# Power feeder for woodworking machines

## Who needs it and why
Joinery and moulding shops push timber past spindle moulders, planers and saws by hand. That is uneven and puts hands near the cutter. They need a four-roller power feeder on an adjustable stand, bolted to the host machine's table. The shops run it and repair it themselves.

## Work
- Eight feeds, forward and reverse: slowest 5 m/min or less, fastest 25 m/min or more, no step above 1.7 to 1.
- 600 N of feed force either way.
- 14 N m at each roller, all four together, at every feed.
- Timber up to 140 mm thick, with steps of 10 mm between pieces.
- A 300 mm piece stays under at least two rollers at the middle of the row.
- Works flat on the table, or turned 90° to feed along a fence.

## Setting
- Height travel 250 mm against 650 N; reach travel 350 mm against 250 N.
- The head's angles are adjustable, and the head swings clear of the table.
- Set and locked by hand with no more than 150 N of pull. It holds the full feed force at any setting.

## Fit
- Four M12 screws on 90 x 108 mm in the host's table.
- Head no longer than 620 mm along the feed; whole feeder under 90 kg.
- 400 V three-phase, 850 W. The host has the fuses, overload relay and emergency stop.

## Conditions
- Fine dust, chips and resin; full shifts; no oil on the timber.
- Tyres and other parts that wear soon are replaced in the user's workshop with hand tools and no press.

## Making
- 300 a year, by a small builder of woodworking machines.
- No large dedicated tooling; a few fitters assemble at the bench.

---

## What must slip and what must hold

On a 110 mm tyre, 14 N m is 14 / 0.055 = 255 N, or 1,020 N for four. That is more than rubber grips here, so in a jam the tyres slip before the motor stalls.

Flat on the table, the stand's worst case is full reach, with the rollers beyond the motor and the feed square to the arm. The lever from the column is 655 + 172 + 133 = 960 mm, so 600 N gives 576 N m.

## Choices that shape the feeder

| Question | Chosen | Alternative at the brief's limits | Why it loses |
|---|---|---|---|
| Eight feeds | Two-speed motor, two-speed clutch, two swapped gears | Inverter on one ratio | Geared for 25 m/min, the two-pole motor turns at about 600 rpm for 5 m/min, so its own fan hardly cools it |
| Turning the corner | Worm, 36:1 | Bevel pair and two spur stages | Two more shafts in the oil |
| Driving four rollers | Roller chains | Gear train | Five idlers, three of them in the 219 mm middle gap |
| Roller arms | Two pairs pointing inward | All pointing one way | About 380 N of feed in one direction |
| Height and reach | Tr20 x 4 screws | Rack and 40 mm pinion | With the clamp slack, 650 N puts 13 N m back into the handle |

## Eight feeds from 850 W

The ratios are 36 x (1 or 1.5) x (37/23 or 23/37) x 1.5, which is 130, 87, 50 and 34. With 1,500 and 3,000 rpm the feeds are 4.0, 6.0, 8.0, 10.3, 11.9, 15.4, 20.6 and 30.9 m/min. A lever moves the dog clutch. The two change gears sit on hexagons under the rear cover and swap places with a spanner.

Top speed is the tight case. The motor gives 850 / (2π x 50) = 2.7 N m. The worm's lead angle is 3.2°; at a friction of 0.03 it passes 65 %, and the other stages about 95 %. So 2.7 x 33.6 x 0.62 = 56 N m, just four times 14.

The worm's thrust is then 63 N m / 36 mm = 1.8 kN, which a 6006 bearing takes both ways; a 6001 floats at the foot. The change gears see 60 / 0.037 = 1.6 kN on 12 mm of face, about 205 MPa at the tooth root, so they are case hardened.

The middle chain drives two rollers: 28 / 1.5 / 0.0214 = 870 N, a tenth of what an 06B chain breaks at.

## Pressing equally in both directions

Each roller hangs on a 51.4 mm arm that pivots about its drive shaft, so the short chain keeps its length. A 5 mm torsion spring gives 0.29 N m per degree. Wound by 25° at rest and 43° at the top, it presses with 147 to 245 N. The usual setting is 170 N.

The drive adds to the press on one pair and takes from the other. At a tyre friction of 0.8 the pairs press with about 304 and 118 N a roller, 845 N in all; I design for 860 N. The push is about 680 N either way.

The rollers stand 133, 120 and 133 mm apart, so any piece over 253 mm lies under two at the middle of the row.

## A stand that locks by hand

Column and arm are 58 mm tubes with 8 mm walls. The 860 N at 960 mm bends the column by 826 N m, about 63 MPa at the keyway.

- **Base:** one jaw is cut free as a band. I estimate 450 N m with 100 N on the bar and 675 with 150. That takes bars of 180 mm; with 146 mm the base would hold 540, short of the 576 N m.
- **Bracket:** the column clamp holds an estimated 240 N m at 150 N. A key in the bracket, which runs in the tube's keyway, takes the rest.
- **Swivel and tilt:** 5° cones. A 10 kN draw gives 0.15 x 10,000 x 0.0231 / 0.237 = 146 N m, and 150 N on the bar about 275. Flat on the table the swivel needs 600 x 0.305 = 183 N m. The tilt needs 600 x 0.231 = 139 N m and, with the rollers' offset and uneven press, up to about 215; a 146 mm bar, good for 220, would leave it no reserve.
- **Collar:** two clamping levers, as screws would need a hexagon key. 150 N at 70 mm draws 10.5 / (0.2 x 0.008) = 6.6 kN in each M8 thread, and the two hold 2 x 0.15 x 13,100 x 0.035 = 138 N m. The feed needs 600 x 0.133 = 80 N m. The levers ratchet, because the housing and the switch box can leave them only about 45° of swing.

The cones stick, so each screw is captive and pushes its cone out when backed off. The base and cone screws turn on needle thrust bearings, so the pull goes into clamping.

## Materials and processes at 300 a year

| Pieces | Material | Process | What it asks of the shape |
|---|---|---|---|
| Base, bracket, caps, arm end, elbow, collar | Cast iron | Sand cast, machined | 1.2° or more of draft, mostly 2.5 mm of stock |
| Housing | Aluminium A356 | Sand cast, milled | One large core and two small ones; 6 mm side walls |
| Swing cases | Aluminium A356 | Gravity die cast | 2° draft; 1,200 a year carry a small die |
| Column, arm | Steel S235 | Sawn tube, ground | One diameter throughout |
| Gears, clutch, worm shaft | 16MnCr5 | Turned, hobbed or slotted, hardened | Room for tools to run out |
| Sprocket shafts, clamp screws | 42CrMo4 | Turned | Round, with milled keyseats in the shafts |
| Nuts, gearbox bushes | Phosphor bronze | Turned | One chucking |
| Guard | Steel DC01 | Laser cut, folded | Four bends |
| Rear cover | ABS | Vacuum formed | Tapered sides, one wall |
| Rollers | Aluminium 6061, natural rubber | Turned hub, moulded tyre | Central web, so either way round fits |

An iron housing would add 4.5 kg a litre. Its front and side walls alone are 1.6 litres, so over 7 kg more to lift.

Motor, worm set, chains, rolling bearings, seals, handwheels, clamping levers and switch are bought.

## Oil and wiring

The gearbox is a closed bath with a gasket, O-rings and lip seals. The breather is above the oil both upright and on the fence. The switch box is on the motor: three leads run from inlet to switch, six to the windings and one to earth. No cable runs along the stand.

## Building and repairing it

Gears and clutch go in as one group and the dowelled cover closes over them. Selector, worm and neck follow, then tubes, springs, swing arms and chains, then rollers, guard and motor. The stand is built up from the base, and the head is hung in its collar last.

A roller comes off with two M8 screws. With the roller, the case's cover and the short chain with its two sprockets off, one more circlip releases the swing arm, and with it the spring. Two knurled knobs open the rear cover.

## Check against the brief

The model that follows doesn't have the base's second jaw, the larger swivel cone, the longer column key, the housing's ribs or the draw bolt for the pivots' bushes yet; all five hold up its release.

- **Eight feeds:** met, 4.0 to 30.9 m/min, forward and reverse at the switch, largest step 1.5. Going between the four slow and the four fast gear settings means swapping gears.
- **600 N of feed:** to be tested; it rests on a tyre friction near 0.8.
- **14 N m a roller:** to be tested; no reserve at top speed. If it falls short, change gears of 24 and 36 teeth give 7 % more there, at 28.8 m/min.
- **Holding at any setting with 150 N:** missed along a fence. Flat on the table the clamps hold by the sums above, the base with 675 against 576 N m at full reach. There the column's key bears with about 195 MPa, close to the tube's yield. Along a fence the press of about 800 N turns the stand too. With the outer pair pressing harder it acts 240 mm from the swivel, which can see 800 x 0.24 + 600 x 0.231 = 331 N m against 275. There the head must press along the arm, and it holds the full feed one way only. Press and feed together make 1,000 N, or up to 1,000 x 0.655 + 331 = 986 N m at the column. To keep the head from slipping into the cutter, the base must get a second jaw with its screw from the other side (an estimated 1,350 N m for the two), and the swivel a cone half as large again (410 N m). The column needs a key three times as long (about 145 MPa) in a taller bracket, and more length to keep its 250 mm of travel, at the cost of height and an estimated 8 kg in all. The second jaw's slits, the arm end round the larger cone and the bracket's new height have still to be worked out.
- **Set by hand:** to be tested; no setting takes a tool, and the collar's levers hold an estimated 138 N m against 80.
- **Height, 250 mm against 650 N:** met, about 32 N at the grip; rubbing on the column may bring it to 80 N at full reach.
- **Reach, 350 mm against 250 N:** met, about 12 N at the grip by the same kind of screw, and under 60 N with rubbing, as the arm's bore is longer than the column's.
- **Timber:** met, with 159 mm under the rollers and 12 mm of lift left at the usual setting, which is made on the thinner piece.
- **Short pieces:** met, from 253 mm.
- **Flat or along a fence; swings clear:** met in movement, with the limit on holding above; the tilt turns 90° each way and the base all round.
- **Size and mass:** length met, 553 mm. The mass is 77.8 kg, but an estimated 87 with the stand's changes and the ribs, so it must be weighed against the 90.
- **Mounting and supply:** met, with four M12 screws on 90 x 108 mm and a 400 V three-phase motor of 850 W.
- **Full shifts:** missed. At 600 N and top speed about 190 W is lost; over 0.23 m² at 12 W/m²K that is nearly 70 K of rise. In a 25 °C shop the housing would reach about 95 °C and burn a hand, so it needs cast ribs on its top, in the air from the motor's fan. To halve the rise they must shed as much as the housing does, 0.23 x 12 = 2.8 W/K, which takes about 0.11 m² at an assumed 25 W/m²K. The collar passes 15 mm over the top and shades it from the fan, so the ribs' place and height have to be worked out, then tested with dust between them.
- **Dust, and no oil on the timber:** to be tested.
- **Repairs without a press:** met for tyres, chains and springs; the pressed-in bushes need one, so a draw bolt for those at the pivots has to come in the box with the feeder; it isn't in the model yet and must be drawn before release. The chains have no take-up; their runs have room to sag until 2 % wear, then they are replaced.
- **300 a year without large tooling:** met; the swing cases' die and the tyre's mould are small, and the rear cover needs only a one-sided form. Whether a few fitters can build that many isn't shown; their hours at the bench have to be timed on the first feeders.

design.py (build123d, millimetres) builds the pieces and their assembly, and ends with product, the parts list, where each made piece names the folder of its shop programs. Its other words: bodies: what moves as one, the first standing still; joins: how the copies of a body hold; joints: a tree, each at 0 in the pose drawn; stops: copies that meet at the end of a range; couples: gears, screws, belts and cables; followers: pushed along until they touch; springs: their two ends; cables: drawn only; order: each copy with the way it comes from, and how far; show: about six seconds of the product at work; stands: false if it is held, hung or bolted down; mounted: what a wall, door or bench holds; part_of: the larger machine; carries: the load of its use; yearly: how many are made in a year; spec: the ratings, loads, sizes and flows of such a product; drives: what moves each axis; tools: tool points with their payload; tolerances: datums, sizes and fits that matter, by piece. Part 1 of 4:

FILE: design.py
"""Four-roller stock power feeder with eight speeds, on a universal stand."""
import math
from typing import NamedTuple

from build123d import *


UP, DOWN = (0, 0, 1), (0, 0, -1)
LEFT, RIGHT = (-1, 0, 0), (1, 0, 0)
FORTH, BACK = (0, -1, 0), (0, 1, 0)
CUT = Mode.SUBTRACT
ON_BASE = (Align.CENTER, Align.CENTER, Align.MIN)
PITCH = {4: 0.7, 5: 0.8, 6: 1, 8: 1.25, 10: 1.5, 12: 1.75, 14: 2, 16: 2}  # ISO 261 coarse
DRAFT = 1.2  # degrees, on sand castings
STOCK = 2.5  # on cast faces that are machined
RUN, PRESS = 0.04, 0.04  # off a running shaft, on a pressed one that is ground
BRONZE_PRESS, PIN_PRESS = 0.06, 0.02  # on a turned bush; off the reamer for an m6 dowel
LEAD_IN = 0.5
DRILL_POINT = 140


def polar(r, angle, centre=(0, 0)):
    return centre[0] + r * math.cos(math.radians(angle)), centre[1] + r * math.sin(math.radians(angle))


def bearing_of(a, b):
    """The direction from a to b, in degrees."""
    return math.degrees(math.atan2(b[1] - a[1], b[0] - a[0]))


def tan(angle):
    return math.tan(math.radians(angle))


class Bore(NamedTuple):
    """A hole from its mouth along way. kind: drill, flat (counterbore), tap, ream or bore; fine: a pitch that isn't the coarse one."""
    at: tuple
    way: tuple
    d: float
    depth: float
    kind: str = "drill"
    fine: float = 0

    @property
    def pitch(self):
        return self.fine or PITCH[self.d]

    @property
    def pilot(self):
        """Diameter and depth of the drill that opens it."""
        if self.kind == "tap":
            return round(self.d - self.pitch + 0.01, 1), self.depth + 2 * self.pitch
        if self.kind == "ream":
            return round(self.d - (0.2 if self.d <= 13 else 0.5), 1), self.depth + 1
        return self.d, self.depth


def stepped(start, *steps, edge=LEAD_IN, hollow=False):
    """A turned outline as (diameter, z), from steps (diameter, z at its end); every outer corner is chamfered."""
    air, way, line = (1e6, -1, []) if hollow else (0, 1, [])
    sizes = [air, *(d for d, _ in steps), air]
    for before, (d, end), after in zip(sizes, steps, sizes[2:]):
        for other, z, along in ((before, start, 1), (after, end, -1)):
            c = min(edge, way * (d - other) / 2, (end - start) / 3)
            line += [(d - 2 * way * c, z), (d, z + along * c)][::along] if c > 0 else [(d, z)]
        start = end
    return [p for k, p in enumerate(line) if k == 0 or math.dist(p, line[k - 1]) > 1e-6]


def hollow(start, *steps, edge=LEAD_IN):
    return stepped(start, *steps, edge=edge, hollow=True)


CIRCLIPS = {15: (14.3, 1, 18.4), 16: (15.2, 1, 19.6), 18: (17, 1.2, 21.8),  # DIN 471: groove, thick, outside
            20: (19, 1.2, 23.6), 25: (23.9, 1.2, 29.9), 30: (28.6, 1.5, 34.6)}


def grooved(outline, size, z):
    """The outline with a circlip's groove from z upward; its edges stay sharp."""
    floor, top = CIRCLIPS[size][0], z + CIRCLIPS[size][1] + 0.1
    below, above = [p for p in outline if p[1] < z], [p for p in outline if p[1] > top]
    return [*below, (below[-1][0], z), (floor, z), (floor, top), (above[0][0], top), *above]


# ---------------------------------------------------------------- Stand: axes, as set; heights count from the table
BASE_TURN = -45  # the base against the arm, which lies along x
ARM_Y, ARM_Z = 63, 350
SWIVEL_X, SWIVEL_TURN = -462, 34
TILT_Z, TILT_TO_MOTOR = 255, 172
HEAD_TURN, HEAD_Z = 39, 24  # the feed's direction; the rollers' height over the table
LIFT_RANGE, REACH_RANGE = (-115, 135), (-190, 160)

TUBE, TUBE_INSIDE = 58, 42
TUBE_FIT = TUBE - 0.03  # ground g6, in H7 bores
TUBE_CORED = TUBE - 2 * STOCK
SAW, SLIT = 125, 3  # slitting saw; the slits end in its arc

# Guide key: a plug whose tongue runs in the tube's keyway and takes the torque; z = 0 is its seat
GUIDE_SLOT, GUIDE_DEPTH, GUIDE_PLUG, GUIDE_FLANGE, GUIDE_SEAT = 8, 4, 28, (47, 4), 41
GUIDE_TONGUE = (GUIDE_PLUG - 1, GUIDE_SLOT - RUN)
GUIDE_TIP, GUIDE_ROOT = TUBE / 2 - GUIDE_DEPTH + 0.4 - GUIDE_SEAT, TUBE / 2 + 0.5 - GUIDE_SEAT
GUIDE_REACH = (GUIDE_TONGUE[0] - GUIDE_TONGUE[1]) / 2
GUIDE_SCREWS = [(-19, 0), (19, 0)]
GUIDE_KEY = stepped(GUIDE_TIP, (GUIDE_PLUG - RUN, 0), GUIDE_FLANGE, edge=0.3)
GUIDE_KEY_HOLES = [Bore((*p, GUIDE_FLANGE[1]), DOWN, 5.5, GUIDE_FLANGE[1] + 1) for p in GUIDE_SCREWS]

# Base
FOOT_SIZE, FOOT_THICK, FOOT_CORNER, FOOT_BULGE = (128, 144), 26, 19, 2
FOOT_BOLTS = [(x, y) for x in (-45, 45) for y in (-54, 54)]  # 90 x 108, M12
FOOT_SEAT, FOOT_BOLT = 23, 40  # the bolts reach into the host's table
SOCKET_FLATS, SOCKET_SHOULDER, SOCKET_TOP, SOCKET_MOUTH = 95, 122, 143, 80
COLUMN_FOOT = 20
BASE_LUG_Y, BASE_LUG_Z, BASE_LUG_R, BASE_LUG_X = -46, 111, 19, 31
BASE_SLIT_AT, CROSS_SLIT_Z, CROSS_SLIT, BAND_SLIT = (-56, 144), 81, 7, 2
CROSS_SLIT_PLANE, CROSS_SLIT_PATH = Plane.XY.offset(CROSS_SLIT_Z + CROSS_SLIT / 2), [(0, -140), (0, -80)]
BAND_SLIT_PATH = [*CROSS_SLIT_PATH, (-40, -80), (-80, -20), (-80, 30)]  # a fine cut runs on round the far side, and frees that jaw as a band
BASE_BORE = Bore((0, 0, SOCKET_TOP), DOWN, TUBE, SOCKET_TOP - COLUMN_FOOT, "bore")
BASE_HOLES = [Bore((x, y, FOOT_THICK + 1), DOWN, 22, FOOT_THICK + 1 - FOOT_SEAT, "flat") for x, y in FOOT_BOLTS]
BASE_HOLES += [Bore((x, y, FOOT_SEAT), DOWN, 13, FOOT_SEAT + 1) for x, y in FOOT_BOLTS]

# Clamp screws, cone screws and their sliding bars; z = 0 is the foot of the handle
HANDLE_D, HANDLE_LENGTH, BAR_AT = 22, 55, 39
BAR_D, BAR_LENGTH, BAR_PINCH = 11, 180, 4  # a push fit in its screw: it stays where it is slid
CLAMP_SHANK, CLAMP_THREAD = 52, 28
CLAMP_WASHER = (12.2, 24, 1.5)  # PTFE-lined, sunk in the bracket's lugs: 100 N on the bar draws 10 kN
BASE_BEARING, CONE_BEARING, BEARING_ROOM = (12.1, 26, 5.75), (17, 30, 4), 0.5
CONE_SHANK, CONE_THREAD, CONE_COLLAR = 70, 30, 3
CONE_SEAT = CONE_COLLAR + CONE_BEARING[2]
THRUST, THRUST_D = 1.5, 30
KEEPER_SEAT, KEEPER_PLAY = 28, 0.5  # a washer and a circlip keep each cone screw in its socket: backed off, it pushes the cone out
KEEPER_CLIP = -KEEPER_SEAT - KEEPER_PLAY - THRUST - 1.1


def handle_screw(d, relief, shank, thread, edge, shoulder):
    """The shoulder's edge is only broken, so that it bears on its whole face."""
    stem = stepped(-shank, (d, thread - shank), (relief, thread - shank + 4), (d, 0), (HANDLE_D, HANDLE_LENGTH), edge=edge)
    return [*stem[:-5], *shoulder, *stem[-2:]]


CLAMP_SCREW = handle_screw(12, 9.4, CLAMP_SHANK, CLAMP_THREAD, 1.3, [(12, 0), (HANDLE_D - 0.6, 0), (HANDLE_D, 0.3)])
CONE_PILOT = CONE_BEARING[0] - 0.1
CONE_SHOULDER = [(16, -CONE_SEAT - 1.5), (CONE_PILOT, -CONE_SEAT), (CONE_PILOT, -CONE_COLLAR), *stepped(-CONE_COLLAR, (CONE_BEARING[1], 0), edge=0.3), (HANDLE_D, 0)]
CONE_SCREW = grooved(handle_screw(16, 13, CONE_SHANK, CONE_THREAD, 1.5, CONE_SHOULDER), 16, KEEPER_CLIP)
HANDLE_HOLES = [Bore((HANDLE_D / 2, 0, BAR_AT), LEFT, BAR_D, HANDLE_D + 2, "ream")]
BAR_PLAY = (BAR_LENGTH - HANDLE_D) / 2 - BAR_PINCH - 1.5
BAR_OUT = (0, -23, 14, 39, -8)
BAR = stepped(-BAR_LENGTH / 2, (BAR_D, BAR_LENGTH / 2), edge=1)


def clamp_holes(at, way, near, far, d=12):
    """Clearance through the near lug, thread in the far one."""
    beyond = tuple(a + w * (near + SLIT / 2) for a, w in zip(at, way))
    return [Bore(at, way, d + 1, near), Bore(beyond, way, d, far + 2 * PITCH[d], "tap")]


BASE_CLAMP = (BASE_LUG_X - 6, BASE_LUG_Y, BASE_LUG_Z)
BASE_HOLES += [Bore((BASE_CLAMP[0] + 22, *BASE_CLAMP[1:]), LEFT, BASE_BEARING[1] + BEARING_ROOM, 22, "flat"),
               *clamp_holes(BASE_CLAMP, LEFT, BASE_CLAMP[0] - 0.5, BASE_LUG_X)]

# Cross bracket; its origin is on the column's axis, level with the arm's
SCREW_OFFSET = 60  # each lead screw from its tube
SLEEVE_FLATS, SLEEVE_Z, SLEEVE_SPIGOT = 90, (-92, 52), 83
BARREL_FLATS, BARREL_X, BARREL_SPIGOT = 82, (-154, 48), 74
COLUMN_LUG_X, COLUMN_LUG_Y, COLUMN_LUG_Z = 26, -64, (-19, 42)
COLUMN_CLAMP = (COLUMN_LUG_X - 2.5, -47, 27)
ARM_LUG = [(-144, 40), (-144, 4), (-64, -22), (-30, -22), (-30, 40)]
ARM_LUG_Z = (-24, 26)
ARM_CLAMP = (-122, 22, ARM_LUG_Z[1] - 2)
NUT_BOSS = [(-79, 45), (-79, -14), (-63, -20), (-25, -20), (-25, 45)]
NUT_BOSS_TOP, NUT_LUG_X, NUT_LUG_R = 38, (-8, 44), 23
COLUMN_SLIT_AT, ARM_SLIT_AT = (-79, 14), (-150, -13)
NUT_D, NUT_LENGTH = 28, 40  # bronze nuts, pressed into the bracket
LIFT_NUT_Z, REACH_NUT_X = ARM_LUG_Z[0] + 1, NUT_LUG_X[1] - 2
COLUMN_GUIDE_Z, ARM_GUIDE_X = -59, -45
GUIDE_SEATS = [Plane((GUIDE_SEAT, 0, COLUMN_GUIDE_Z), UP, RIGHT), Plane((ARM_GUIDE_X, ARM_Y + GUIDE_SEAT, 0), RIGHT, BACK)]
# Both bores are cored out behind their clamp screws, and the arm's lug with them, so that the jaws give
COLUMN_CHAMBER, COLUMN_CHAMBER_Y, COLUMN_CHAMBER_Z = (76, 63), -6.5, (-36, 16)
ARM_CHAMBER, ARM_CHAMBER_X, LUG_WALL = 70, (-110, -79), 5
BRACKET_BORES = [Bore((0, 0, SLEEVE_Z[1]), DOWN, TUBE, SLEEVE_Z[1] - SLEEVE_Z[0], "bore"),
                 *[Bore((x, ARM_Y, 0), way, TUBE, (BARREL_X[1] - BARREL_X[0]) / 2 + 1, "bore") for x, way in zip(BARREL_X, (RIGHT, LEFT))]]
BRACKET_HOLES = [
    Bore((COLUMN_LUG_X + 12, *COLUMN_CLAMP[1:]), LEFT, 25, 14.5, "flat"), *clamp_holes(COLUMN_CLAMP, LEFT, COLUMN_CLAMP[0] - 0.5, COLUMN_LUG_X),
    Bore((*ARM_CLAMP[:2], BARREL_FLATS / 2 + 1), DOWN, 25, BARREL_FLATS / 2 + 1 - ARM_CLAMP[2], "flat"), *clamp_holes(ARM_CLAMP, DOWN, ARM_CLAMP[2] - 0.5, -ARM_LUG_Z[0]),
    Bore((-SCREW_OFFSET, 0, SLEEVE_Z[1]), DOWN, 30, SLEEVE_Z[1] - NUT_BOSS_TOP + 1.5, "flat"),  # clears the set collar at the top of the lift
    Bore((-SCREW_OFFSET, 0, ARM_LUG_Z[0]), UP, 21, NUT_BOSS_TOP - ARM_LUG_Z[0] + 1),
    Bore((-SCREW_OFFSET, 0, ARM_LUG_Z[0]), UP, NUT_D, NUT_LENGTH + 1, "bore"),
    Bore((NUT_LUG_X[1], ARM_Y, -SCREW_OFFSET), LEFT, 21, NUT_LUG_X[1] - NUT_LUG_X[0] + 2),
    Bore((NUT_LUG_X[1], ARM_Y, -SCREW_OFFSET), LEFT, NUT_D, NUT_LENGTH + 2, "bore")]
BRACKET_HOLES += [Bore(tuple(seat.from_local_coords(at)), tuple(-seat.z_dir), d, depth, kind) for seat in GUIDE_SEATS for at, d, depth, kind in (
    ((0, 0, 6), GUIDE_FLANGE[0] + 1, 6, "flat"), ((0, 0, 0), GUIDE_PLUG, 17, "bore"), *[((*p, 0), 5, 13.5, "tap") for p in GUIDE_SCREWS])]

# Tube cap; z = 0 is its open face, the lead screw's eye lies on +x
CAP_D, CAP_THICK, CAP_DOME, CAP_SOCKET, CAP_EYE, CAP_BOSS = 85, 23, 3, 17, 41, 31
JOURNAL = 16
CAP_SET_ANGLES, CAP_SET_Z = (-75, 75), 9.5
CAP_HOLES = [Bore((0, 0, 0), UP, TUBE, CAP_SOCKET, "bore"), Bore((SCREW_OFFSET, 0, 0), UP, JOURNAL, CAP_BOSS + 2, "ream")]
CAP_SIDE_HOLES = [Bore((*polar(CAP_D / 2, a), CAP_SET_Z), (*polar(-1, a), 0), 8, 17, "tap") for a in CAP_SET_ANGLES]
CAP_SIDE_HOLES += [Bore((SCREW_OFFSET + CAP_EYE / 2, 0, 13), LEFT, 6, 14.5, "tap")]
COLUMN_CAP_Z, ARM_CAP_X = ARM_Z + SLEEVE_Z[1] + LIFT_RANGE[1], 261

# Lead screws, ISO 2904 Tr20 x 4; z = 0 is the cap's open face
LEAD, LEAD_D, LEAD_ROOT, LEAD_CREST = 4, 20, 15.5, 1.36
NUT_BORE, NUT_MAJOR, NUT_CREST = 16, 20.5, 1.4
WAVE, WAVE_SHEET, WAVE_FREE, COLLAR = 0.7, 0.25, 1.3, 12  # a light wave washer takes up the end play: its fitted height, strip and free height
WHEEL_Z, WHEEL_PIN_Z, COLLAR_FOOT = CAP_BOSS + THRUST, CAP_BOSS + 14, -WAVE - THRUST - COLLAR
THREAD_TOP = -32
LIFT_SCREW_END, REACH_SCREW_END = -312, -452
LEAD_SCREW_HEAD = [(15.2, THREAD_TOP), *stepped(THREAD_TOP, (15.2, THREAD_TOP + 8), (LEAD_D, COLLAR_FOOT), (JOURNAL - RUN, CAP_BOSS + 26))[2:]]


def lead_screw_outline(end):
    return [(LEAD_D, end), (LEAD_D, THREAD_TOP), *LEAD_SCREW_HEAD]


LEAD_SCREW_HOLES = [Bore((JOURNAL / 2, 0, WHEEL_PIN_Z), LEFT, 6, JOURNAL + 1)]
NUT_OUTSIDE, NUT_INSIDE = stepped(0, (NUT_D + BRONZE_PRESS, NUT_LENGTH)), hollow(0, (NUT_BORE, NUT_LENGTH))
HANDWHEEL_D, HANDWHEEL_RIM, HANDWHEEL_DISH, HANDWHEEL_HUB = 174, 21, 53, (50, 27)
GRIP_RADIUS = (HANDWHEEL_D - HANDWHEEL_RIM) / 2
LIFT_WHEEL_TURN, REACH_WHEEL_TURN = 184, -31

# Arm end; its origin is where the arm's axis meets the swivel's
KNUCKLE_D, KNUCKLE_TOP, KNUCKLE_CROWN, KNUCKLE_SEAM = 64, 24, 44, -55
CLAMP_FLATS, CLAMP_X, ARM_SEAT = 78, (22, 128), 48
END_LUG_X, END_LUG_Y, END_LUG_Z = (52, 122), -55, (-35, 35)
END_RIB, END_RIB_HALF = [(31, -30), (31, -45), (58, -50), (58, -30)], 12  # along the root of the slit
END_CLAMP, END_SLIT_AT = (96, -40, END_LUG_Z[1] - 2), (92, -69)
CONE_D, CONE_ANGLE, CONE_LENGTH, CONE_GAP = 48.85, 5, 30, 1.5  # dry, and drawn in by greased screws
CONE_ROOM = CONE_LENGTH + 2.5
END_SEAT = Bore((0, 0, KNUCKLE_TOP + 20), DOWN, KNUCKLE_CROWN + 4, 20, "flat")
END_KEEPER = Bore((0, 0, KNUCKLE_SEAM), UP, THRUST_D + 2, KNUCKLE_TOP - KNUCKLE_SEAM - KEEPER_SEAT, "flat")
END_BORE = Bore((CLAMP_X[1], 0, 0), LEFT, TUBE, CLAMP_X[1] - ARM_SEAT, "bore")
END_HOLES = [Bore((0, 0, KNUCKLE_TOP), DOWN, CONE_BEARING[1] + BEARING_ROOM, CONE_SEAT, "flat"),
             Bore((0, 0, KNUCKLE_TOP), DOWN, 17, KNUCKLE_TOP - KNUCKLE_SEAM - CONE_ROOM + 1),
             Bore((*END_CLAMP[:2], CLAMP_FLATS / 2 + 1), DOWN, 27, CLAMP_FLATS / 2 + 1 - END_CLAMP[2], "flat"),
             *clamp_holes(END_CLAMP, DOWN, END_CLAMP[2] - 0.5, -END_LUG_Z[0], 14)]


def cone_at(depth):
    """The swivel cones' diameter at a depth from the socket's mouth."""
    return CONE_D - 2 * depth * tan(CONE_ANGLE)


# Elbow; its origin is where swivel and tilt axes meet, the head lies toward -x
ELBOW_D, ELBOW_MOUTH, ELBOW_BACK, ELBOW_BOSS = 62, 33, 41, (48, 38)
ELBOW_HANDLE = ELBOW_BACK + CONE_COLLAR
ELBOW_SEAM = ARM_Z + KNUCKLE_SEAM - TILT_Z - CONE_GAP
PLUG_LENGTH = CONE_GAP + CONE_LENGTH
CONE_PLUG = [(cone_at(-CONE_GAP), 0), (cone_at(CONE_LENGTH - 1), PLUG_LENGTH - 1), (cone_at(CONE_LENGTH) - 2, PLUG_LENGTH)]
ELBOW_KEEPER = Bore((-ELBOW_MOUTH, 0, 0), RIGHT, THRUST_D + 2, ELBOW_MOUTH + ELBOW_HANDLE - KEEPER_SEAT, "flat")
ELBOW_HOLES = [Bore((0, 0, ELBOW_SEAM + PLUG_LENGTH), DOWN, 16, 27, "tap"), Bore((ELBOW_BACK, 0, 0), LEFT, 17, ELBOW_BACK + 1),
               Bore((ELBOW_BACK, 0, 0), LEFT, CONE_BEARING[1] + BEARING_ROOM, CONE_BEARING[2], "flat")]

# Motor collar; its origin is on the tilt axis, in the face that looks at the elbow
COLLAR_X = ELBOW_MOUTH + CONE_GAP - TILT_TO_MOTOR
COLLAR_Z, COLLAR_SPLIT, COLLAR_FLAT_R = (-27, -2), 0.5, 66
WAIST, COLLAR_BOLT_Y, COLLAR_HALF = 70, 44, 56
COLLAR_MID, COLLAR_THICK = sum(COLLAR_Z) / 2, COLLAR_Z[1] - COLLAR_Z[0]
COLLAR_ROWS = [  # x, half width, top, bottom, fullness
    (2, 31, 31, -31, 2), (-12, 31, 30.5, -31, 2), (-28, 31, 26, -31, 2.3), (-46, 32, 17, -30.5, 2.8), (-65, 36, 9, -30, 3.3),
    (-85, 44, 5, -30, 4), (-104, 52, 4, -30, 5), (-122, COLLAR_HALF, 4, -30, 6), (-143, COLLAR_HALF, 4, -30, 6)]
COLLAR_HOLES = [Bore((PLUG_LENGTH, 0, 0), LEFT, 16, 29, "tap")]
COLLAR_HOLES += [Bore((COLLAR_X + COLLAR_SPLIT, y, COLLAR_MID), RIGHT, 8, 18, "tap") for y in (-COLLAR_BOLT_Y, COLLAR_BOLT_Y)]
STRAP_R, STRAP_EAR, STRAP_BOSS, STRAP_SEAT, STRAP_RIB = 47, 14, (20, 38.5), 36, (2, 4)  # the bosses are faced for the clamping levers
STRAP_HOLES = [Bore((-STRAP_BOSS[1] - 1, y, 0), RIGHT, d, depth, kind) for y in (-COLLAR_BOLT_Y, COLLAR_BOLT_Y)
               for d, depth, kind in ((21, STRAP_BOSS[1] + 1 - STRAP_SEAT, "flat"), (9, STRAP_BOSS[1] + 2, "drill"))]

COLUMN_LENGTH = COLUMN_CAP_Z + CAP_SOCKET - COLUMN_FOOT
ARM_START = SWIVEL_X + ARM_SEAT
ARM_LENGTH = ARM_CAP_X + CAP_SOCKET - ARM_START
COLUMN_KEYWAY = [ARM_Z + COLUMN_GUIDE_Z - COLUMN_FOOT + z for z in (LIFT_RANGE[0] - GUIDE_REACH - 2, LIFT_RANGE[1] + GUIDE_REACH + 2)]
ARM_KEYWAY = [ARM_GUIDE_X - ARM_START - x for x in (REACH_RANGE[1] + GUIDE_REACH, REACH_RANGE[0] - GUIDE_REACH)]

# ---------------------------------------------------------------- Head
# Seen from the rollers' side: x along the feed from the motor's axis, y up from the rollers' underside, z toward the rollers.
ROLLER_D, ROLLER_WIDTH = 110, 50
CHAIN, CHAIN_ROLLER, TOOTH_WIDTH, FLANK_ARC = 9.525, 6.35, 5.3, 38  # ISO 606 06B-1
CHAIN_SLACK = 0.2  # the centres are fixed, this much closer than each chain allows; every run has room to sag until it has worn 2%
OUTER_GAP, MIDDLE_GAP = 14 * CHAIN - CHAIN_SLACK, 23 * CHAIN - CHAIN_SLACK  # from pivot to pivot
ROW_MIDDLE = 17.5
SWING, SWING_REST, SWING_RANGE = 51.6 - CHAIN_SLACK, -15, 18  # lifts a roller by 16
HANDS = (1, 1, -1, -1)  # the arms point inward: the drive presses one pair down as it eases the other, so both ways pull alike
PIVOT_Y = polar(-SWING, SWING_REST, (0, ROLLER_D / 2))[1]
PIVOTS = [(ROW_MIDDLE - hand * (MIDDLE_GAP / 2 + k * OUTER_GAP), PIVOT_Y) for hand, k in zip(HANDS, (1, 0, 0, 1))]
ARM_TURNS = [90 - hand * (90 - SWING_REST) for hand in HANDS]
ROLLERS = [polar(SWING, turn, pivot) for turn, pivot in zip(ARM_TURNS, PIVOTS)]

# Gearing: 36 x (1 or 1.5) x (37/23 or 23/37) x 18/12 = 130, 87, 50 and 34 to 1
WORM_MODULE, WORM_D, WHEEL_TEETH, WHEEL_FACE, WORM_BACKLASH = 2, 36, 36, 22, 0.2
WORM_LEAD = math.pi * WORM_MODULE
SHIFT_MODULE, FAST_PAIR, SLOW_PAIR = 2, (30, 30), (24, 36)
CHANGE_MODULE, CHANGE_PAIR, BACKLASH = 2, (23, 37), 0.15
SPROCKET_TEETH, REAR_TEETH, ROLLER_TEETH = 12, 14, 18
WORM_CENTRES = (WORM_D + WORM_MODULE * WHEEL_TEETH) // 2
WHEEL_AT = (-WORM_CENTRES, 126)
SHIFT_CENTRES, CHANGE_CENTRES = SHIFT_MODULE * sum(FAST_PAIR) / 2, CHANGE_MODULE * sum(CHANGE_PAIR) / 2
WHEEL_TO_PIVOT = math.dist(WHEEL_AT, PIVOTS[1])
SHIFT_LINE = bearing_of(WHEEL_AT, PIVOTS[1]) - math.degrees(math.acos(
    (SHIFT_CENTRES ** 2 + WHEEL_TO_PIVOT ** 2 - CHANGE_CENTRES ** 2) / (2 * SHIFT_CENTRES * WHEEL_TO_PIVOT)))
CLUTCH_AT = polar(SHIFT_CENTRES, SHIFT_LINE, WHEEL_AT)
CHANGE_LINE = bearing_of(CLUTCH_AT, PIVOTS[1])
SHAFT_TURN = CHANGE_LINE + 180 + 180 / CHANGE_PAIR[1] - (SHIFT_LINE - CHANGE_LINE) * CHANGE_PAIR[0] / CHANGE_PAIR[1]

# Housing
OUTLINE = [(-258, 17), (293, 17), (293, 90), (226, 132), (60, 185), (-120, 185), (-258, 90)]
OUTLINE_R = [11, 11, 20, 40, 30, 20, 24]
TOP = OUTLINE[4][1]
FRONT, REAR, WALL, FRONT_WALL = 61, -60, 6, 10
INNER_FACE, REBATE = -35, 4.4  # the gearbox's face, and the rim that is left round it
PIVOT_BOSS, PIVOT_PAD, PIVOT_FACE, PIVOT_SEAT = 36, 38, 62, 24
PIVOT_FLANGE, PIVOT_SHOULDER = 32, PIVOT_FACE - 2.5  # the pivot tube is pressed home on its flange
ARCH_AT, ARCH_R, ARCH_HIGH = (-57, 126), 36, 3.5
PIPS, PIP_HIGH = [((-61, 155, FRONT + ARCH_HIGH), 13), ((-127, 147, FRONT), 10)], 1.5  # low bosses on the arch and beside it
POSTS, POST_D = [(-180, 104), (185, 114)], 18  # for the rear cover's pillars, above the chains
REST_AT, REST_D, REST_PIN = (ROW_MIDDLE, 34), 16, (8, 40)  # a loose roller carries the long chain's lower run when that is slack
CLUTCH_ROOM, WHEEL_ROOM, WORM_ROOM = 40, 43, (-50, 100, 23, 163)  # the oil bath, filled with VG 320 to its level plug
GEARBOX_BLOCK = [(-168, 124), (-60, 100), (-30, 79), (25, 79), (40, 100), (40, 200), (-130, 200), (-191, 158)]  # solid round the selector's bore
BOX_SCREWS = [(-94, 169), (-164, 120), (-150, 88), (-112, 72), (-71, 75), (-22, 84), (31, 98), (31, 152), (-22, 169.5)]  # closest under the oil's level
BOX_DOWELS = [(-132, 76), (31, 125)]
BOX_OUTLINE = [(-172, 98), (-146, 72), (-104, 51), (-80, 51), (-22, 75), (39, 88), (39, 178.5), (-118, 178.5), (-172, 141)]
BOX_OUTLINE_R = [20, 20, 20, 20, 30, 8, 8, 20, 12]
GASKET_SHEET, GASKET, BOX_COVER = 1, 0.8, 8
BOX_SEAT = -INNER_FACE + GASKET  # the bushes' flanges lie this far to each side of the worm
BUSH, BUSH_FLANGE = (18, 22, 15), (28, 2)
BUSH_OUTSIDE = stepped(BUSH_FLANGE[1] - BUSH[2], (BUSH[1] + BRONZE_PRESS, 0), BUSH_FLANGE, edge=0.3)
BUSH_INSIDE = hollow(BUSH_FLANGE[1] - BUSH[2], (BUSH[0] + 0.03, BUSH_FLANGE[1]), edge=0.3)  # it closes to size when pressed in
NECK_PAD, NECK_FOOT = 116, 189
NECK_BOLTS = [polar(44, a) for a in (40, 140, 220, 320)]
WORM_FOOT, WORM_BEARING = 89, 183  # undersides of the 6001, which floats in its seat, and of the 6006, which locates the worm
FILLER_AT, FILLER_SEAT, FILLER_PITCH = (-78, 18), 181.5, 1.5
GUARD_LUGS, GUARD_Y, GUARD_SCREW_Z = (ROW_MIDDLE - 185, -6, ROW_MIDDLE + 185), 128, 71
GUARD_LUG = (18, 15, 19)
SPRING_R, SPRING_WIRE, SPRING_PITCH, SPRING_PRELOAD, SPRING_LEG = 23, 5, 5.4, 25, 40  # 150 to 245 N on each roller, 170 at the usual setting
SPRING_PINS = [(x + hand * 32, y + SPRING_R + SPRING_WIRE / 2 + 4) for (x, y), hand in zip(PIVOTS, HANDS)]
PIN_PAD = (18, 7)  # keeps the second spring pin's hole out of the oil bath
STOP_PIN, STOP_SLOT, STOP_FLOOR = 14, 15, FRONT - 6  # each axle ends in a window that limits its swing
STOP_ARC = (SWING_REST + math.degrees(0.5 / SWING), SWING_RANGE - math.degrees(1 / SWING))

# Selector: square to the sloping end, its pin in the clutch's groove
SLOPE = bearing_of(OUTLINE[-1], OUTLINE[-2])
CRANK, SHIFT = 16, 5.9
SHIFT_PLAY = 0.25
LEVER_THROW = math.degrees(math.asin((SHIFT + SHIFT_PLAY) / CRANK))
SLOPE_PLANE = Plane((*OUTLINE[-1], 0), (*polar(1, SLOPE), 0), (*polar(1, SLOPE + 90), 0))
CLUTCH_ON_SLOPE = SLOPE_PLANE.to_local_coords(Vector(*CLUTCH_AT, 0))
SELECTOR = SLOPE_PLANE.shift_origin(SLOPE_PLANE.from_local_coords((CLUTCH_ON_SLOPE.X - CRANK, 0, 0)))
SELECTOR_PAD, SELECTOR_FACE, SELECTOR_BORE = 64, 3, 43
SELECTOR_DEPTH = 52  # the bore runs right through into the oil room, wherever its core lies
SELECTOR_SCREWS = [polar(26, a) for a in (0, 120, 240)]


def on_slope(x, y, d, depth, kind):
    return Bore(tuple(SELECTOR.from_local_coords((x, y, SELECTOR_FACE))), tuple(-SELECTOR.z_dir), d, depth, kind)


FOOT_BEARING_SEAT = [Bore((0, WORM_ROOM[1] + 2, 0), FORTH, d, WORM_ROOM[1] + 2 - floor, kind)
                     for d, floor, kind in ((29, WORM_FOOT + 9, "flat"), (28.01, WORM_FOOT - 1, "bore"))]
HOUSING_HOLES = [
    *[Bore((*p, PIVOT_FACE + 4), DOWN, PIVOT_PAD + 2, PIVOT_FACE + 4 - PIVOT_SHOULDER, "flat") for p in PIVOTS],
    *[Bore((*p, PIVOT_SHOULDER), DOWN, PIVOT_SEAT, PIVOT_SHOULDER - INNER_FACE + 2, "ream") for p in PIVOTS],
    *[Bore((*p, FRONT), DOWN, 8 - PIN_PRESS, FRONT_WALL + 0.5, "ream") for p in SPRING_PINS],
    *[Bore((*p, BOX_SEAT - STOCK), UP, 36, STOCK, "flat") for p in (WHEEL_AT, CLUTCH_AT)],
    *[Bore((*p, BOX_SEAT), UP, BUSH[1], BUSH[2], "bore") for p in (WHEEL_AT, CLUTCH_AT)],
    *[Bore((*p, INNER_FACE), UP, 5, 14, "tap") for p in BOX_SCREWS],
    *[Bore((*p, INNER_FACE), UP, 5 - PIN_PRESS, 9, "ream") for p in BOX_DOWELS],
    *[Bore((*p, INNER_FACE), UP, 8, 16, "tap") for p in POSTS],
    Bore((*REST_AT, INNER_FACE), UP, 6, 14, "tap"),
    Bore((0, NECK_FOOT, 0), FORTH, 46, 32, "flat"),
    Bore((0, NECK_FOOT, 0), FORTH, 55, NECK_FOOT - WORM_BEARING, "bore"),
    *FOOT_BEARING_SEAT,
    *[Bore((x, NECK_FOOT, z), FORTH, 8, 16.5, "tap") for x, z in NECK_BOLTS],
    Bore((FILLER_AT[0], TOP + 1, FILLER_AT[1]), FORTH, 23, TOP + 1 - FILLER_SEAT, "flat"),
    Bore((FILLER_AT[0], FILLER_SEAT, FILLER_AT[1]), FORTH, 16, 34, "tap", FILLER_PITCH),
    *[Bore((x, GUARD_Y, GUARD_SCREW_Z), FORTH, 6, GUARD_LUG[1] + 2, "tap") for x in GUARD_LUGS],
    on_slope(0, 0, SELECTOR_BORE, SELECTOR_DEPTH, "bore"),
    *[on_slope(*p, 4, 10, "tap") for p in SELECTOR_SCREWS]]

# Gearbox cover; z = 0 is its joint face
COVER_BOSS, COVER_BOSS_TOP, COVER_SEAL = 40, -21, 30
LEVEL_AT = (-8, 138)  # its plug marks a level that wets the worm upright and on its side, and drains the bath with the head on its back
BREATHER_AT = (-27, 155)  # above the oil with the head upright, and on top with the rollers' faces down for feeding along a fence
# The second dowel's hole locates the cover. The first dowel, farther from the oil, clocks it in a slot that points at that hole
DOWEL_SLOT, DOWEL_TRAVEL, DOWEL_LINE = 5 + RUN, 0.5, bearing_of(*BOX_DOWELS)  # its width, the room to each end, and its direction
DOWEL_SLOT_ENDS = [polar(way * DOWEL_TRAVEL, DOWEL_LINE, BOX_DOWELS[0]) for way in (-1, 1)]
DOWEL_FLANKS = [[*polar(DOWEL_SLOT / 2, DOWEL_LINE + side, BOX_DOWELS[0]), -BOX_COVER / 2] for side in (-90, 90)]
BOX_COVER_HOLES = [
    Bore((*WHEEL_AT, 0), DOWN, BUSH[1], BUSH[2], "bore"), Bore((*CLUTCH_AT, 0), DOWN, BUSH[1], 1 - COVER_BOSS_TOP, "ream"),
    Bore((*PIVOTS[1], 0), DOWN, PIVOT_SEAT + 0.5, BOX_COVER + 1), Bore((*PIVOTS[1], -BOX_COVER), UP, 27, 1.5, "flat"),
    *[Bore((*p, 0), DOWN, 10, BOX_COVER + 2, "tap", 1) for p in (LEVEL_AT, BREATHER_AT)],
    Bore((*BOX_DOWELS[1], 0), DOWN, 5, BOX_COVER + 1, "ream"),
    *[Bore((*p, 0), DOWN, 5.5, BOX_COVER + 1) for p in BOX_SCREWS],
    *[Bore((*p, -BOX_COVER), UP, 9.5, 5, "flat") for p in BOX_SCREWS],
    Bore((*CLUTCH_AT, COVER_BOSS_TOP), UP, COVER_SEAL, 7, "bore")]

# Neck; z is the height over the rollers' underside
NECK_FLANGE, NECK_SHOULDER, MOTOR_FOOT = 199, TILT_Z + COLLAR_Z[1] - HEAD_Z, 247
MOTOR_D, MOTOR_TURN, MOTOR_SPIGOT = 129, -4, 70
MOTOR_BOLTS = [polar(57.5, 45 + 90 * k) for k in range(4)]
NECK_SCREW_Z = NECK_FLANGE - 4
NECK_OUTSIDE = [(108, NECK_FOOT), (110, NECK_FOOT + 1), (110, NECK_FLANGE - 3), (104, NECK_FLANGE), (73, NECK_FLANGE),
                (73, NECK_SHOULDER - COLLAR_THICK - 0.3), (WAIST - RUN, NECK_SHOULDER - COLLAR_THICK - 0.3), (WAIST - RUN, NECK_SHOULDER),
                (106, NECK_SHOULDER), (MOTOR_D, NECK_SHOULDER + 11.5), (MOTOR_D, MOTOR_FOOT - 0.5), (MOTOR_D - 1, MOTOR_FOOT)]
NECK_INSIDE = hollow(NECK_FOOT, (61.6, NECK_FOOT + 1.95), (55, WORM_BEARING + 13.05), (47, MOTOR_FOOT - 3.5), (MOTOR_SPIGOT, MOTOR_FOOT), edge=0.3)
NECK_HOLES = [Bore((*p, MOTOR_FOOT), DOWN, d, depth, kind) for p in NECK_BOLTS
              for d, depth, kind in ((13.5, MOTOR_FOOT - NECK_SCREW_Z, "flat"), (9, MOTOR_FOOT - NECK_FOOT + 1, "drill"))]
NECK_HOLES += [Bore((*polar(57.5, 45 + MOTOR_TURN + 90 * k), MOTOR_FOOT), DOWN, 6, 18, "tap") for k in range(4)]

# The ground worm and its throated wheel are a gear works' matched stock set; the worm is pinned on its shaft
# Worm shaft; its socket takes the IEC 80 shaft, 19 x 40 with a DIN 6885 key
WORM_Z, WORM_TOP, MOTOR_SHAFT = (WHEEL_AT[1] - 19, WHEEL_AT[1] + 19), MOTOR_FOOT - 5, 19
WORM_TIP, WORM_ROOT = WORM_D + 2 * WORM_MODULE, WORM_D - 2.5 * WORM_MODULE
WORM_CREST = WORM_LEAD / 2 - 2 * WORM_MODULE * tan(20)
WORM_CLIP = WORM_BEARING + 13.05
WORM_SEAT, WORM_HUB, WORM_HUB_TOP = 18, 28, WORM_Z[1] + 12
WORM_PIN, WORM_PIN_LENGTH = Bore((WORM_HUB / 2, 0, WORM_HUB_TOP - 6), LEFT, 5, WORM_HUB + 1), 26
WHEEL_OUTSIDE, WHEEL_HUB = WORM_MODULE * (WHEEL_TEETH + 3), 40
WORM_SHAFT = grooved(stepped(WORM_FOOT, (12.01, WORM_FOOT + 8), (15, WORM_Z[0] - 4), (WORM_SEAT - 0.02, WORM_HUB_TOP), (26, WORM_BEARING - 7),
                             (36, WORM_BEARING), (30.01, WORM_CLIP + 0.8), (29.97, WORM_TOP), edge=0.3), 30, WORM_CLIP)
WORM_SOCKET = [(0, WORM_TOP - 42), (MOTOR_SHAFT, WORM_TOP - 42), *hollow(WORM_TOP - 42, (MOTOR_SHAFT, WORM_TOP))[2:]]
WORM_KEYWAY = (6, 12.3, WORM_TOP - 28)
WORM_RELIEF = (25.6, WORM_KEYWAY[2] - 6, WORM_KEYWAY[2])  # the slotting tool runs out into this undercut

# Gearbox shafts and gears; z = 0 is the worm's plane
GEAR_IN, GEAR_OUT = 17, BOX_SEAT - BUSH_FLANGE[1] - 0.2
GEAR_FACE = GEAR_OUT - GEAR_IN
JOURNAL_END = BOX_SEAT + BUSH[2] - BUSH_FLANGE[1]
WHEEL_SEAT, CLUTCH_SEAT, SHAFT, FRONT_SEAT = 22, 20, 18, 15
WHEEL_SHAFT = stepped(-JOURNAL_END, (BUSH[0] - RUN, -GEAR_OUT), (WHEEL_SEAT - 0.02, GEAR_OUT), (BUSH[0] - RUN, JOURNAL_END))
CHANGE_Z, CHANGE_LENGTH, CHANGE_FACE = -74.5, 18, 12
CHANGE_HEX, CHANGE_PLAY = 14, 0.08  # either change gear goes on either shaft's hexagon, either way round, and its nut draws it against the shoulder
NUT_Z, GEAR_WASHER, GEAR_NUT = CHANGE_Z - CHANGE_LENGTH, 2.5, 6
SHAFT_TIP = NUT_Z - GEAR_WASHER - GEAR_NUT - 0.5
SHAFT_TAIL = [(12, NUT_Z - 2), (9.4, NUT_Z + 0.5), (15.8, CHANGE_Z)]  # M12, its relief, and the hexagon's corners
CLUTCH_D, CLUTCH_HALF, CLUTCH_GROOVE = 37, GEAR_IN - SHIFT - 0.1, (30, 6.05 + 2 * SHIFT_PLAY)
DOG_HIGH, DOG_WIDTH, DOG_LEAD, DOG_PLAY = 5, 8, 1, 30  # the dogs are chamfered, and have so many degrees of room in their pockets
CLUTCH_OUTSIDE = stepped(-CLUTCH_HALF - DOG_HIGH, (CLUTCH_D, -CLUTCH_GROOVE[1] / 2), (CLUTCH_GROOVE[0], CLUTCH_GROOVE[1] / 2), (CLUTCH_D, CLUTCH_HALF + DOG_HIGH), edge=0.3)
DOG_POCKET, DOG_POCKET_DEPTH, DOG_POCKET_R = 44, DOG_HIGH + 0.5, 3.5
CLUTCH_SHOULDER = GEAR_IN + DOG_POCKET_DEPTH - 0.1
CLUTCH_SHAFT = stepped(SHAFT_TIP, *SHAFT_TAIL, (BUSH[0] - RUN, -CLUTCH_SHOULDER), (CLUTCH_SEAT - RUN, CLUTCH_SHOULDER), (BUSH[0] - RUN, JOURNAL_END), edge=0.2)
DOG_RING = 26  # the pocket's middle is turned to this diameter
KEYWAY_TOP = {FRONT_SEAT: (5, 9.8), SHAFT: (6, 11.8), CLUTCH_SEAT: (6, 12.8), WHEEL_SEAT: (6, 13.8)}  # DIN 6885: width, and from the axis
KEY_DEPTH = {5: 3, 6: 3.5}

# Sprocket shafts, pivot tubes and swing arms
SPROCKET_LENGTH, SPROCKET_HUB, FRONT_LENGTH, FRONT_HUB = 15, 28, 14, 25
CASE_HUB, CASE_BACK, CASE_FLOOR, CASE_RIM = PIVOT_FACE + 0.2, 82, 87, 105.5
SHIM, SHIM_D = 1, 25  # between each end of a pivot tube and its sprocket
FRONT_SPROCKET = CASE_FLOOR + SHIM + 0.2
FRONT_CLIP = FRONT_SPROCKET + FRONT_LENGTH
REAR_SPROCKETS = [CHANGE_Z + SPROCKET_LENGTH, CHANGE_Z]  # the rear faces of the inner and outer row
TUBE_END = REAR_SPROCKETS[0] + SPROCKET_LENGTH + SHIM + 0.2
TUBE_BUSH, CASE_BUSH, CASE_BUSH_FLANGE = (SHAFT, 20, 20), (25, 28, 21.5), (35, 1.5)
CASE_SEAT = CASE_HUB + 0.2 + CASE_BUSH[2] - CASE_BUSH_FLANGE[1]
PIVOT_CLIP, PIVOT_JOURNAL = CASE_SEAT + CASE_BUSH_FLANGE[1] + 0.1, CASE_BUSH[0]
PIVOT_TUBE = grooved(stepped(TUBE_END, (PIVOT_SEAT - 0.05, 30), (PIVOT_SEAT + PRESS, PIVOT_SHOULDER), (PIVOT_FLANGE, PIVOT_FACE),
                             (PIVOT_JOURNAL - RUN, CASE_FLOOR)), PIVOT_JOURNAL, PIVOT_CLIP)
PIVOT_TUBE_BORE = hollow(TUBE_END, (TUBE_BUSH[1], CASE_FLOOR))
SHAFT_NOSE = [(SHAFT - RUN, FRONT_SPROCKET), (FRONT_SEAT - RUN, FRONT_CLIP + 2.5)]
REAR_CLIPS = [z - CIRCLIPS[SHAFT][1] - 0.1 for z in REAR_SPROCKETS]
END_SHAFT, MIDDLE_SHAFT = [grooved(grooved(stepped(z - 2.5, *SHAFT_NOSE, edge=0.3), SHAFT, z), FRONT_SEAT, FRONT_CLIP) for z in REAR_CLIPS]
INPUT_SHAFT = grooved(stepped(SHAFT_TIP, *SHAFT_TAIL, *SHAFT_NOSE, edge=0.2), FRONT_SEAT, FRONT_CLIP)
SHORT_KEY, END_KEY, LONG_KEY, WHEEL_KEY, CLUTCH_KEY = 12, 14, 25, 63, 28
FRONT_KEY = (FRONT_SEAT, FRONT_SPROCKET + FRONT_LENGTH / 2, SHORT_KEY)
END_KEYS = [FRONT_KEY, (SHAFT, REAR_SPROCKETS[0] + SPROCKET_LENGTH / 2 + 0.5, END_KEY)]
MIDDLE_KEYS = [FRONT_KEY, (SHAFT, REAR_SPROCKETS[0] - 0.5, LONG_KEY)]

CASE_R, CASE_FLANK, CASE_WALL, CASE_DRAFT = (29, 38), 76, 3.6, 2  # the flanks bulge, to let the chain sag by 10
CASE_PIVOT_BOSS, CASE_AXLE_BOSS, AXLE_BOSS_FOOT = 39, 32, FRONT + 2.5
CASE_SCREWS, CASE_EAR, CASE_STOCK = [(7, 38.4), (7, -38.4)], 4.5, 1.5
AXLE, AXLE_SEAT = 20, 18
AXLE_COLLAR, AXLE_SHOULDER = 26, CASE_FLOOR - 2.5  # the axle is pressed home on its collar, and the roller's carrier runs against that
CASE_HOLES = [Bore((0, 0, CASE_FLOOR + 2), DOWN, CASE_BUSH_FLANGE[0] + 2, CASE_FLOOR + 2 - CASE_SEAT, "flat"),
              Bore((0, 0, CASE_SEAT), DOWN, CASE_BUSH[1], CASE_SEAT - CASE_HUB + 2, "bore"),
              Bore((SWING, 0, CASE_FLOOR + 2), DOWN, AXLE_COLLAR + 4, CASE_FLOOR + 2 - AXLE_SHOULDER, "flat"),
              Bore((SWING, 0, AXLE_SHOULDER), DOWN, AXLE_SEAT, AXLE_SHOULDER - CASE_HUB + 3, "ream"),
              *[Bore((*p, CASE_RIM), DOWN, 4, 10, "tap") for p in CASE_SCREWS]]
SHEET = 1.9
ROLLER_BACK = CASE_RIM + SHEET + 1.1
HUB_D, HUB_DISH, HUB_THICK, HUB_PILOT = 68, 62, 6, 28
HUB_WEB = ((ROLLER_WIDTH - HUB_THICK) / 2, (ROLLER_WIDTH + HUB_THICK) / 2)  # in the middle: a roller goes on either way round
CARRIER_D, CARRIER_FACE, CARRIER_END = 56, ROLLER_BACK + HUB_WEB[0], ROLLER_BACK + HUB_WEB[1] + 3
ROLLER_SPROCKET_Z = FRONT_SPROCKET + (FRONT_LENGTH - TOOTH_WIDTH) / 2
CARRIER_SHOULDER, SPROCKET_PILOT = ROLLER_SPROCKET_Z + TOOTH_WIDTH, 25
CARRIER_OUTSIDE = stepped(CASE_FLOOR + 0.1, (SPROCKET_PILOT - RUN, CARRIER_SHOULDER), (44, CASE_RIM - 1.5), (CARRIER_D, CARRIER_FACE), (HUB_PILOT - RUN, CARRIER_END))
CARRIER_INSIDE = hollow(CASE_FLOOR + 0.1, (AXLE, CARRIER_END))

ROLLER_BOLTS, SPROCKET_BOLTS = [(22, 0), (-22, 0)], [(0, 17.5), (0, -17.5)]
CARRIER_HOLES = [*[Bore((*p, CARRIER_FACE), DOWN, 8, 16.5, "tap") for p in ROLLER_BOLTS],
                 *[Bore((*p, CARRIER_SHOULDER), UP, 5, 12.5, "tap") for p in SPROCKET_BOLTS]]
AXLE_WASHER = (AXLE + 0.1, 26, 1.5)  # takes the roller's side force off the circlip, and covers the greased bore
AXLE_CLIP = CARRIER_END + 0.1 + AXLE_WASHER[2]
AXLE_END = AXLE_CLIP + 4
AXLE_OUTSIDE = grooved(stepped(STOP_FLOOR + 0.7, (STOP_PIN, AXLE_BOSS_FOOT), (AXLE_SEAT + PRESS, AXLE_SHOULDER), (AXLE_COLLAR, CASE_FLOOR),
                               (AXLE - RUN, AXLE_END), edge=0.3), AXLE, AXLE_CLIP)
AXLE_HOLES = [Bore((0, 0, AXLE_END), DOWN, 6, 8, "tap"), Bore((0, 0, AXLE_END), DOWN, 4, 32), Bore((AXLE / 2, 0, AXLE_END - 28), LEFT, 3, AXLE / 2)]  # grease way
HUB_OUTSIDE = [(HUB_D, 0), (HUB_D, ROLLER_WIDTH)]
HUB_INSIDE = hollow(0, (HUB_DISH, HUB_WEB[0]), (HUB_PILOT, HUB_WEB[1]), (HUB_DISH, ROLLER_WIDTH))
HUB_HOLES = [Bore((*p, HUB_WEB[1]), DOWN, 9, 7) for p in ROLLER_BOLTS]
TYRE_EDGE = 2

# Guard, rear cover and speed plate
GUARD_Z, GUARD_SHEET, GUARD_BEND, GUARD_CORNER = (FRONT + 1, 163), 2.66, 3, 3
GUARD_PATH = [(ROW_MIDDLE + s * x, y) for s in (-1, 1) for x, y in [(274, 20), (274, 93), (212, GUARD_Y)][::-s]]  # its inner face
GUARD_NOTCH = (2 * ARCH_R + 8, ARCH_HIGH + 1)
COVER_DEPTH, COVER_TAPER, COVER_WALL, COVER_EDGE = 46, 11, 2.6, 6
COVER_RIM = REAR - 0.3  # two pillars and knobs hold the cover just off the housing
PILLAR_TOP = COVER_RIM - COVER_DEPTH + COVER_WALL
PILLAR_LENGTH = INNER_FACE - PILLAR_TOP
PILLAR = stepped(-13, (8, -2.5), (6.2, 0), (14, PILLAR_LENGTH), edge=0.9)
PILLAR_HOLES = [Bore((0, 0, PILLAR_LENGTH), DOWN, 8, 16, "tap")]
PILLAR_FLATS = (12, 10)
REST_OUTSIDE, REST_BORE = stepped(0.3, (REST_D, REST_PIN[1] - 0.3)), REST_PIN[0] + 0.3
SPEED_PLATE, SPEED_PLATE_AT, SPEED_PLATE_THICK = (24, 72), (28, -15), 0.76

# Selector and lever, in the selector's plane
PLATE_TOP, PLATE_FOOT, SELECTOR_D = SELECTOR_FACE + 6, SELECTOR_FACE - 7, 16
PLATE_SEAL, SHAFT_SEAL = PLATE_FOOT + 2, PLATE_FOOT + 5
PLATE_OUTSIDE = stepped(PLATE_FOOT, (SELECTOR_BORE - RUN, PLATE_SEAL), (SELECTOR_BORE - 3.2, PLATE_SEAL + 2.65), (SELECTOR_BORE - RUN, SELECTOR_FACE), (60, PLATE_TOP), edge=0.3)
PLATE_INSIDE = hollow(PLATE_FOOT, (SELECTOR_D, PLATE_TOP))
DETENT_R, DETENT_BALL, DETENT_SEAT, DETENT_ANGLE = 12.3, 5, 3, 0  # a sprung ball holds fast, neutral and slow
PLATE_HOLES = [Bore((*p, PLATE_TOP), DOWN, 4.5, 7) for p in SELECTOR_SCREWS]
PLATE_HOLES += [Bore((*polar(DETENT_R, DETENT_ANGLE + k * LEVER_THROW), PLATE_TOP), DOWN, DETENT_SEAT, 1.5) for k in (-1, 0, 1)]
DISC_FOOT, HUB_FOOT, HUB_TOP = PLATE_FOOT - 9.2, PLATE_TOP + 0.2, PLATE_TOP + 23
LEVER_TURN, LEVER_Z, ROD_FOOT = 168, PLATE_TOP + 12, 15
SELECTOR_SHAFT = stepped(DISC_FOOT, (42, PLATE_FOOT - 0.2), (SELECTOR_D - RUN, SHAFT_SEAL), (SELECTOR_D - 3.2, SHAFT_SEAL + 2.65), (SELECTOR_D - RUN, LEVER_Z + 7.5), edge=0.3)
SELECTOR_PIN, SELECTOR_PIN_TIP = (6, 32), CLUTCH_ON_SLOPE.Z + CLUTCH_GROOVE[0] / 2 + 0.55


def along_lever(r, d, depth, kind):
    return Bore((*polar(r, LEVER_TURN), LEVER_Z), (*polar(-1, LEVER_TURN), 0), d, depth, kind)


# The lever's rod passes through the hub and screws into the shaft
SELECTOR_HOLES = [Bore((CRANK, 0, DISC_FOOT), UP, SELECTOR_PIN[0] - PIN_PRESS, 11, "ream"), along_lever(SELECTOR_D / 2, 8, SELECTOR_D + 3, "tap")]
LEVER_HUB = [(33, HUB_FOOT), (34, HUB_FOOT + 0.5), (34, HUB_TOP - 6), (24, HUB_TOP)]
DETENT_DEPTH = 14
LEVER_HUB_HOLES = [Bore((0, 0, HUB_FOOT), UP, SELECTOR_D, LEVER_Z + 8 - HUB_FOOT, "bore"), Bore((*polar(DETENT_R, DETENT_ANGLE), HUB_FOOT), UP, 5.1, DETENT_DEPTH, "flat"),
                   along_lever(ROD_FOOT + 2.5, 11, 2.5, "flat"), along_lever(ROD_FOOT, 8.1, ROD_FOOT - 5, "drill")]
ROD_D, ROD_LENGTH, GRIP_THREAD = 10, 14.5, 20
ROD_THREADS = [(-20.5, -8.5), (ROD_LENGTH + 2.5, ROD_LENGTH + GRIP_THREAD - 1.5)]
LEVER_ROD = [*stepped(ROD_THREADS[0][0], (8, ROD_THREADS[0][1]), (6.2, -6), (8, 0), edge=0.9)[:-2], (8, 0), *stepped(0, (ROD_D, ROD_LENGTH), edge=0.2),
             (6.2, ROD_LENGTH), *stepped(ROD_LENGTH, (6.2, ROD_THREADS[1][0]), (8, ROD_THREADS[1][1]), edge=0.9)[2:]]
BALL_Z = PLATE_TOP + math.sqrt(DETENT_BALL ** 2 - DETENT_SEAT ** 2) / 2
DETENT_SPRING = (4.6, 0.7, 7, 13)  # outside, wire, coils, free length
DETENT_SPRING_Z = BALL_Z + math.sqrt(DETENT_BALL ** 2 - (DETENT_SPRING[0] - 2 * DETENT_SPRING[1]) ** 2) / 2
DETENT_FITTED = HUB_FOOT + DETENT_DEPTH - DETENT_SPRING_Z

# Motor, IEC frame 80, and its switch box; z is the height over the rollers' underside
# It is a feeder motor, held on the neck by four through bolts; it has no IEC flange
FIN_D, FIN_Z, MOTOR_TOP = 146, (262, 374), 387
LUG_TURNS, SHIELD_LUG, SHIELD_SCREW_R = [90 * k - 5 for k in range(4)], (71, 28, 7), 66  # the end shield's lugs: out to, wide, high
COWL_D, COWL_Z, COWL_R, COWL_SCREW_Z = 156, (374, 458), 30, 393
BOX_X, BOX_WIDTH, BOX_Z, BOX_LID = (-150, -90), 62, (259, 364), 7
PAD_X, SWITCH_X, INLET_AT = -76, -118, (-128, 301)  # the inlet is on the far side
LID_SCREWS = [(y, z) for y in (-26, 26) for z in (BOX_Z[0] + 5, BOX_Z[1] - 5)]
PAD_SCREWS = [(y, z) for y in (-21, 21) for z in (281, 338)]
TERMINAL_PITCH, BOARD_Z, BOARD_THICK, STUD, STUD_LENGTH = 14, 304, 5, 4, 8  # a six-pole M4 board with barriers
TERMINALS = [(k * TERMINAL_PITCH, BOARD_Z + row * TERMINAL_PITCH) for row in (-0.5, 0.5) for k in (-1, 0, 1)]  # U1 V1 W1, U2 V2 W2
EARTH_STUD = (0, 283)  # with room all round for its ring terminal, washer and nut, and for a 7 mm socket
SWITCH_FOOT = 312


# ---------------------------------------------------------------- Features
def turned(outside, inside=None, plane=Plane.XZ):
    """The half section of a round piece, for revolve."""
    inside = inside or [(0, outside[0][1]), (0, outside[-1][1])]
    if inside[0][1] > outside[0][1]:
        inside = [(0, outside[0][1]), *inside]
    with BuildSketch(plane) as half:
        Polygon(*[(d / 2, z) for d, z in dict.fromkeys([*outside, *inside[::-1]])], align=None)
    return half.sketch


def rounded(corners, radii, plane=Plane.XY):
    """A polygon with a radius at each corner."""
    with BuildSketch() as shape:
        Polygon(*corners, align=None)
        for corner, r in zip(corners, radii if isinstance(radii, list) else [radii] * len(corners)):
            if r:
                fillet(shape.vertices().sort_by_distance((*corner, 0))[0], r)
    return plane * shape.sketch


def oblong(x, y, r, plane=Plane.XY):
    return rounded([(x[0], y[0]), (x[1], y[0]), (x[1], y[1]), (x[0], y[1])], r, plane)


def hexagon(flats, turn, plane=Plane.XY):
    return rounded([polar(flats / math.sqrt(3), turn + 60 * k) for k in range(6)], 12, plane)


def pear(r0, r1, apart, plane=Plane.XY, flank=0):
    """Two circles on x, joined by their tangents or by arcs of the flank's radius."""
    a = b = math.degrees(math.acos((r0 - r1) / apart))
    if flank:
        x = (apart ** 2 + (flank - r0) ** 2 - (flank - r1) ** 2) / (2 * apart)
        a, b = math.degrees(math.acos(-x / (flank - r0))), math.degrees(math.acos((apart - x) / (flank - r1)))
    with BuildSketch() as shape:
        with BuildLine():
            ThreePointArc(polar(r0, a), (-r0, 0), polar(r0, -a))
            ThreePointArc(polar(r1, -b, (apart, 0)), (apart + r1, 0), polar(r1, b, (apart, 0)))
            for ends in ((polar(r0, -a), polar(r1, -b, (apart, 0))), (polar(r1, b, (apart, 0)), polar(r0, a))):
                RadiusArc(*ends, -flank) if flank else Line(*ends)
        make_face()
    return plane * shape.sketch


def drafted(sketch, *lengths, edge=0, angle=DRAFT):
    """A cast lump, drawn from its parting each way that is given, with rounded far edges."""
    face = sketch.faces()[0]
    normal = face.normal_at()
    normal *= math.copysign(1, sum(normal))
    with BuildPart(mode=Mode.PRIVATE) as lump:
        for length in lengths:
            way = normal * math.copysign(1, length)
            extrude(face if face.normal_at().dot(way) > 0 else -face, abs(length), way, taper=angle)
            if edge:
                fillet(lump.faces().sort_by(Axis((0, 0, 0), way))[-1].edges(), edge)
    return lump.part


def spun(outline, at=(0, 0, 0), way=UP):
    """A round lump from its outline (diameter, distance along way)."""
    corners = dict.fromkeys([(0, outline[0][1]), *outline, (0, outline[-1][1])])
    lump = Solid.revolve(Face(Wire.make_polygon([(d / 2, 0, z) for d, z in corners])), 360, Axis.Z)
    return lump.moved(Plane(at, z_dir=way).location * Rot(0, 0, 37))
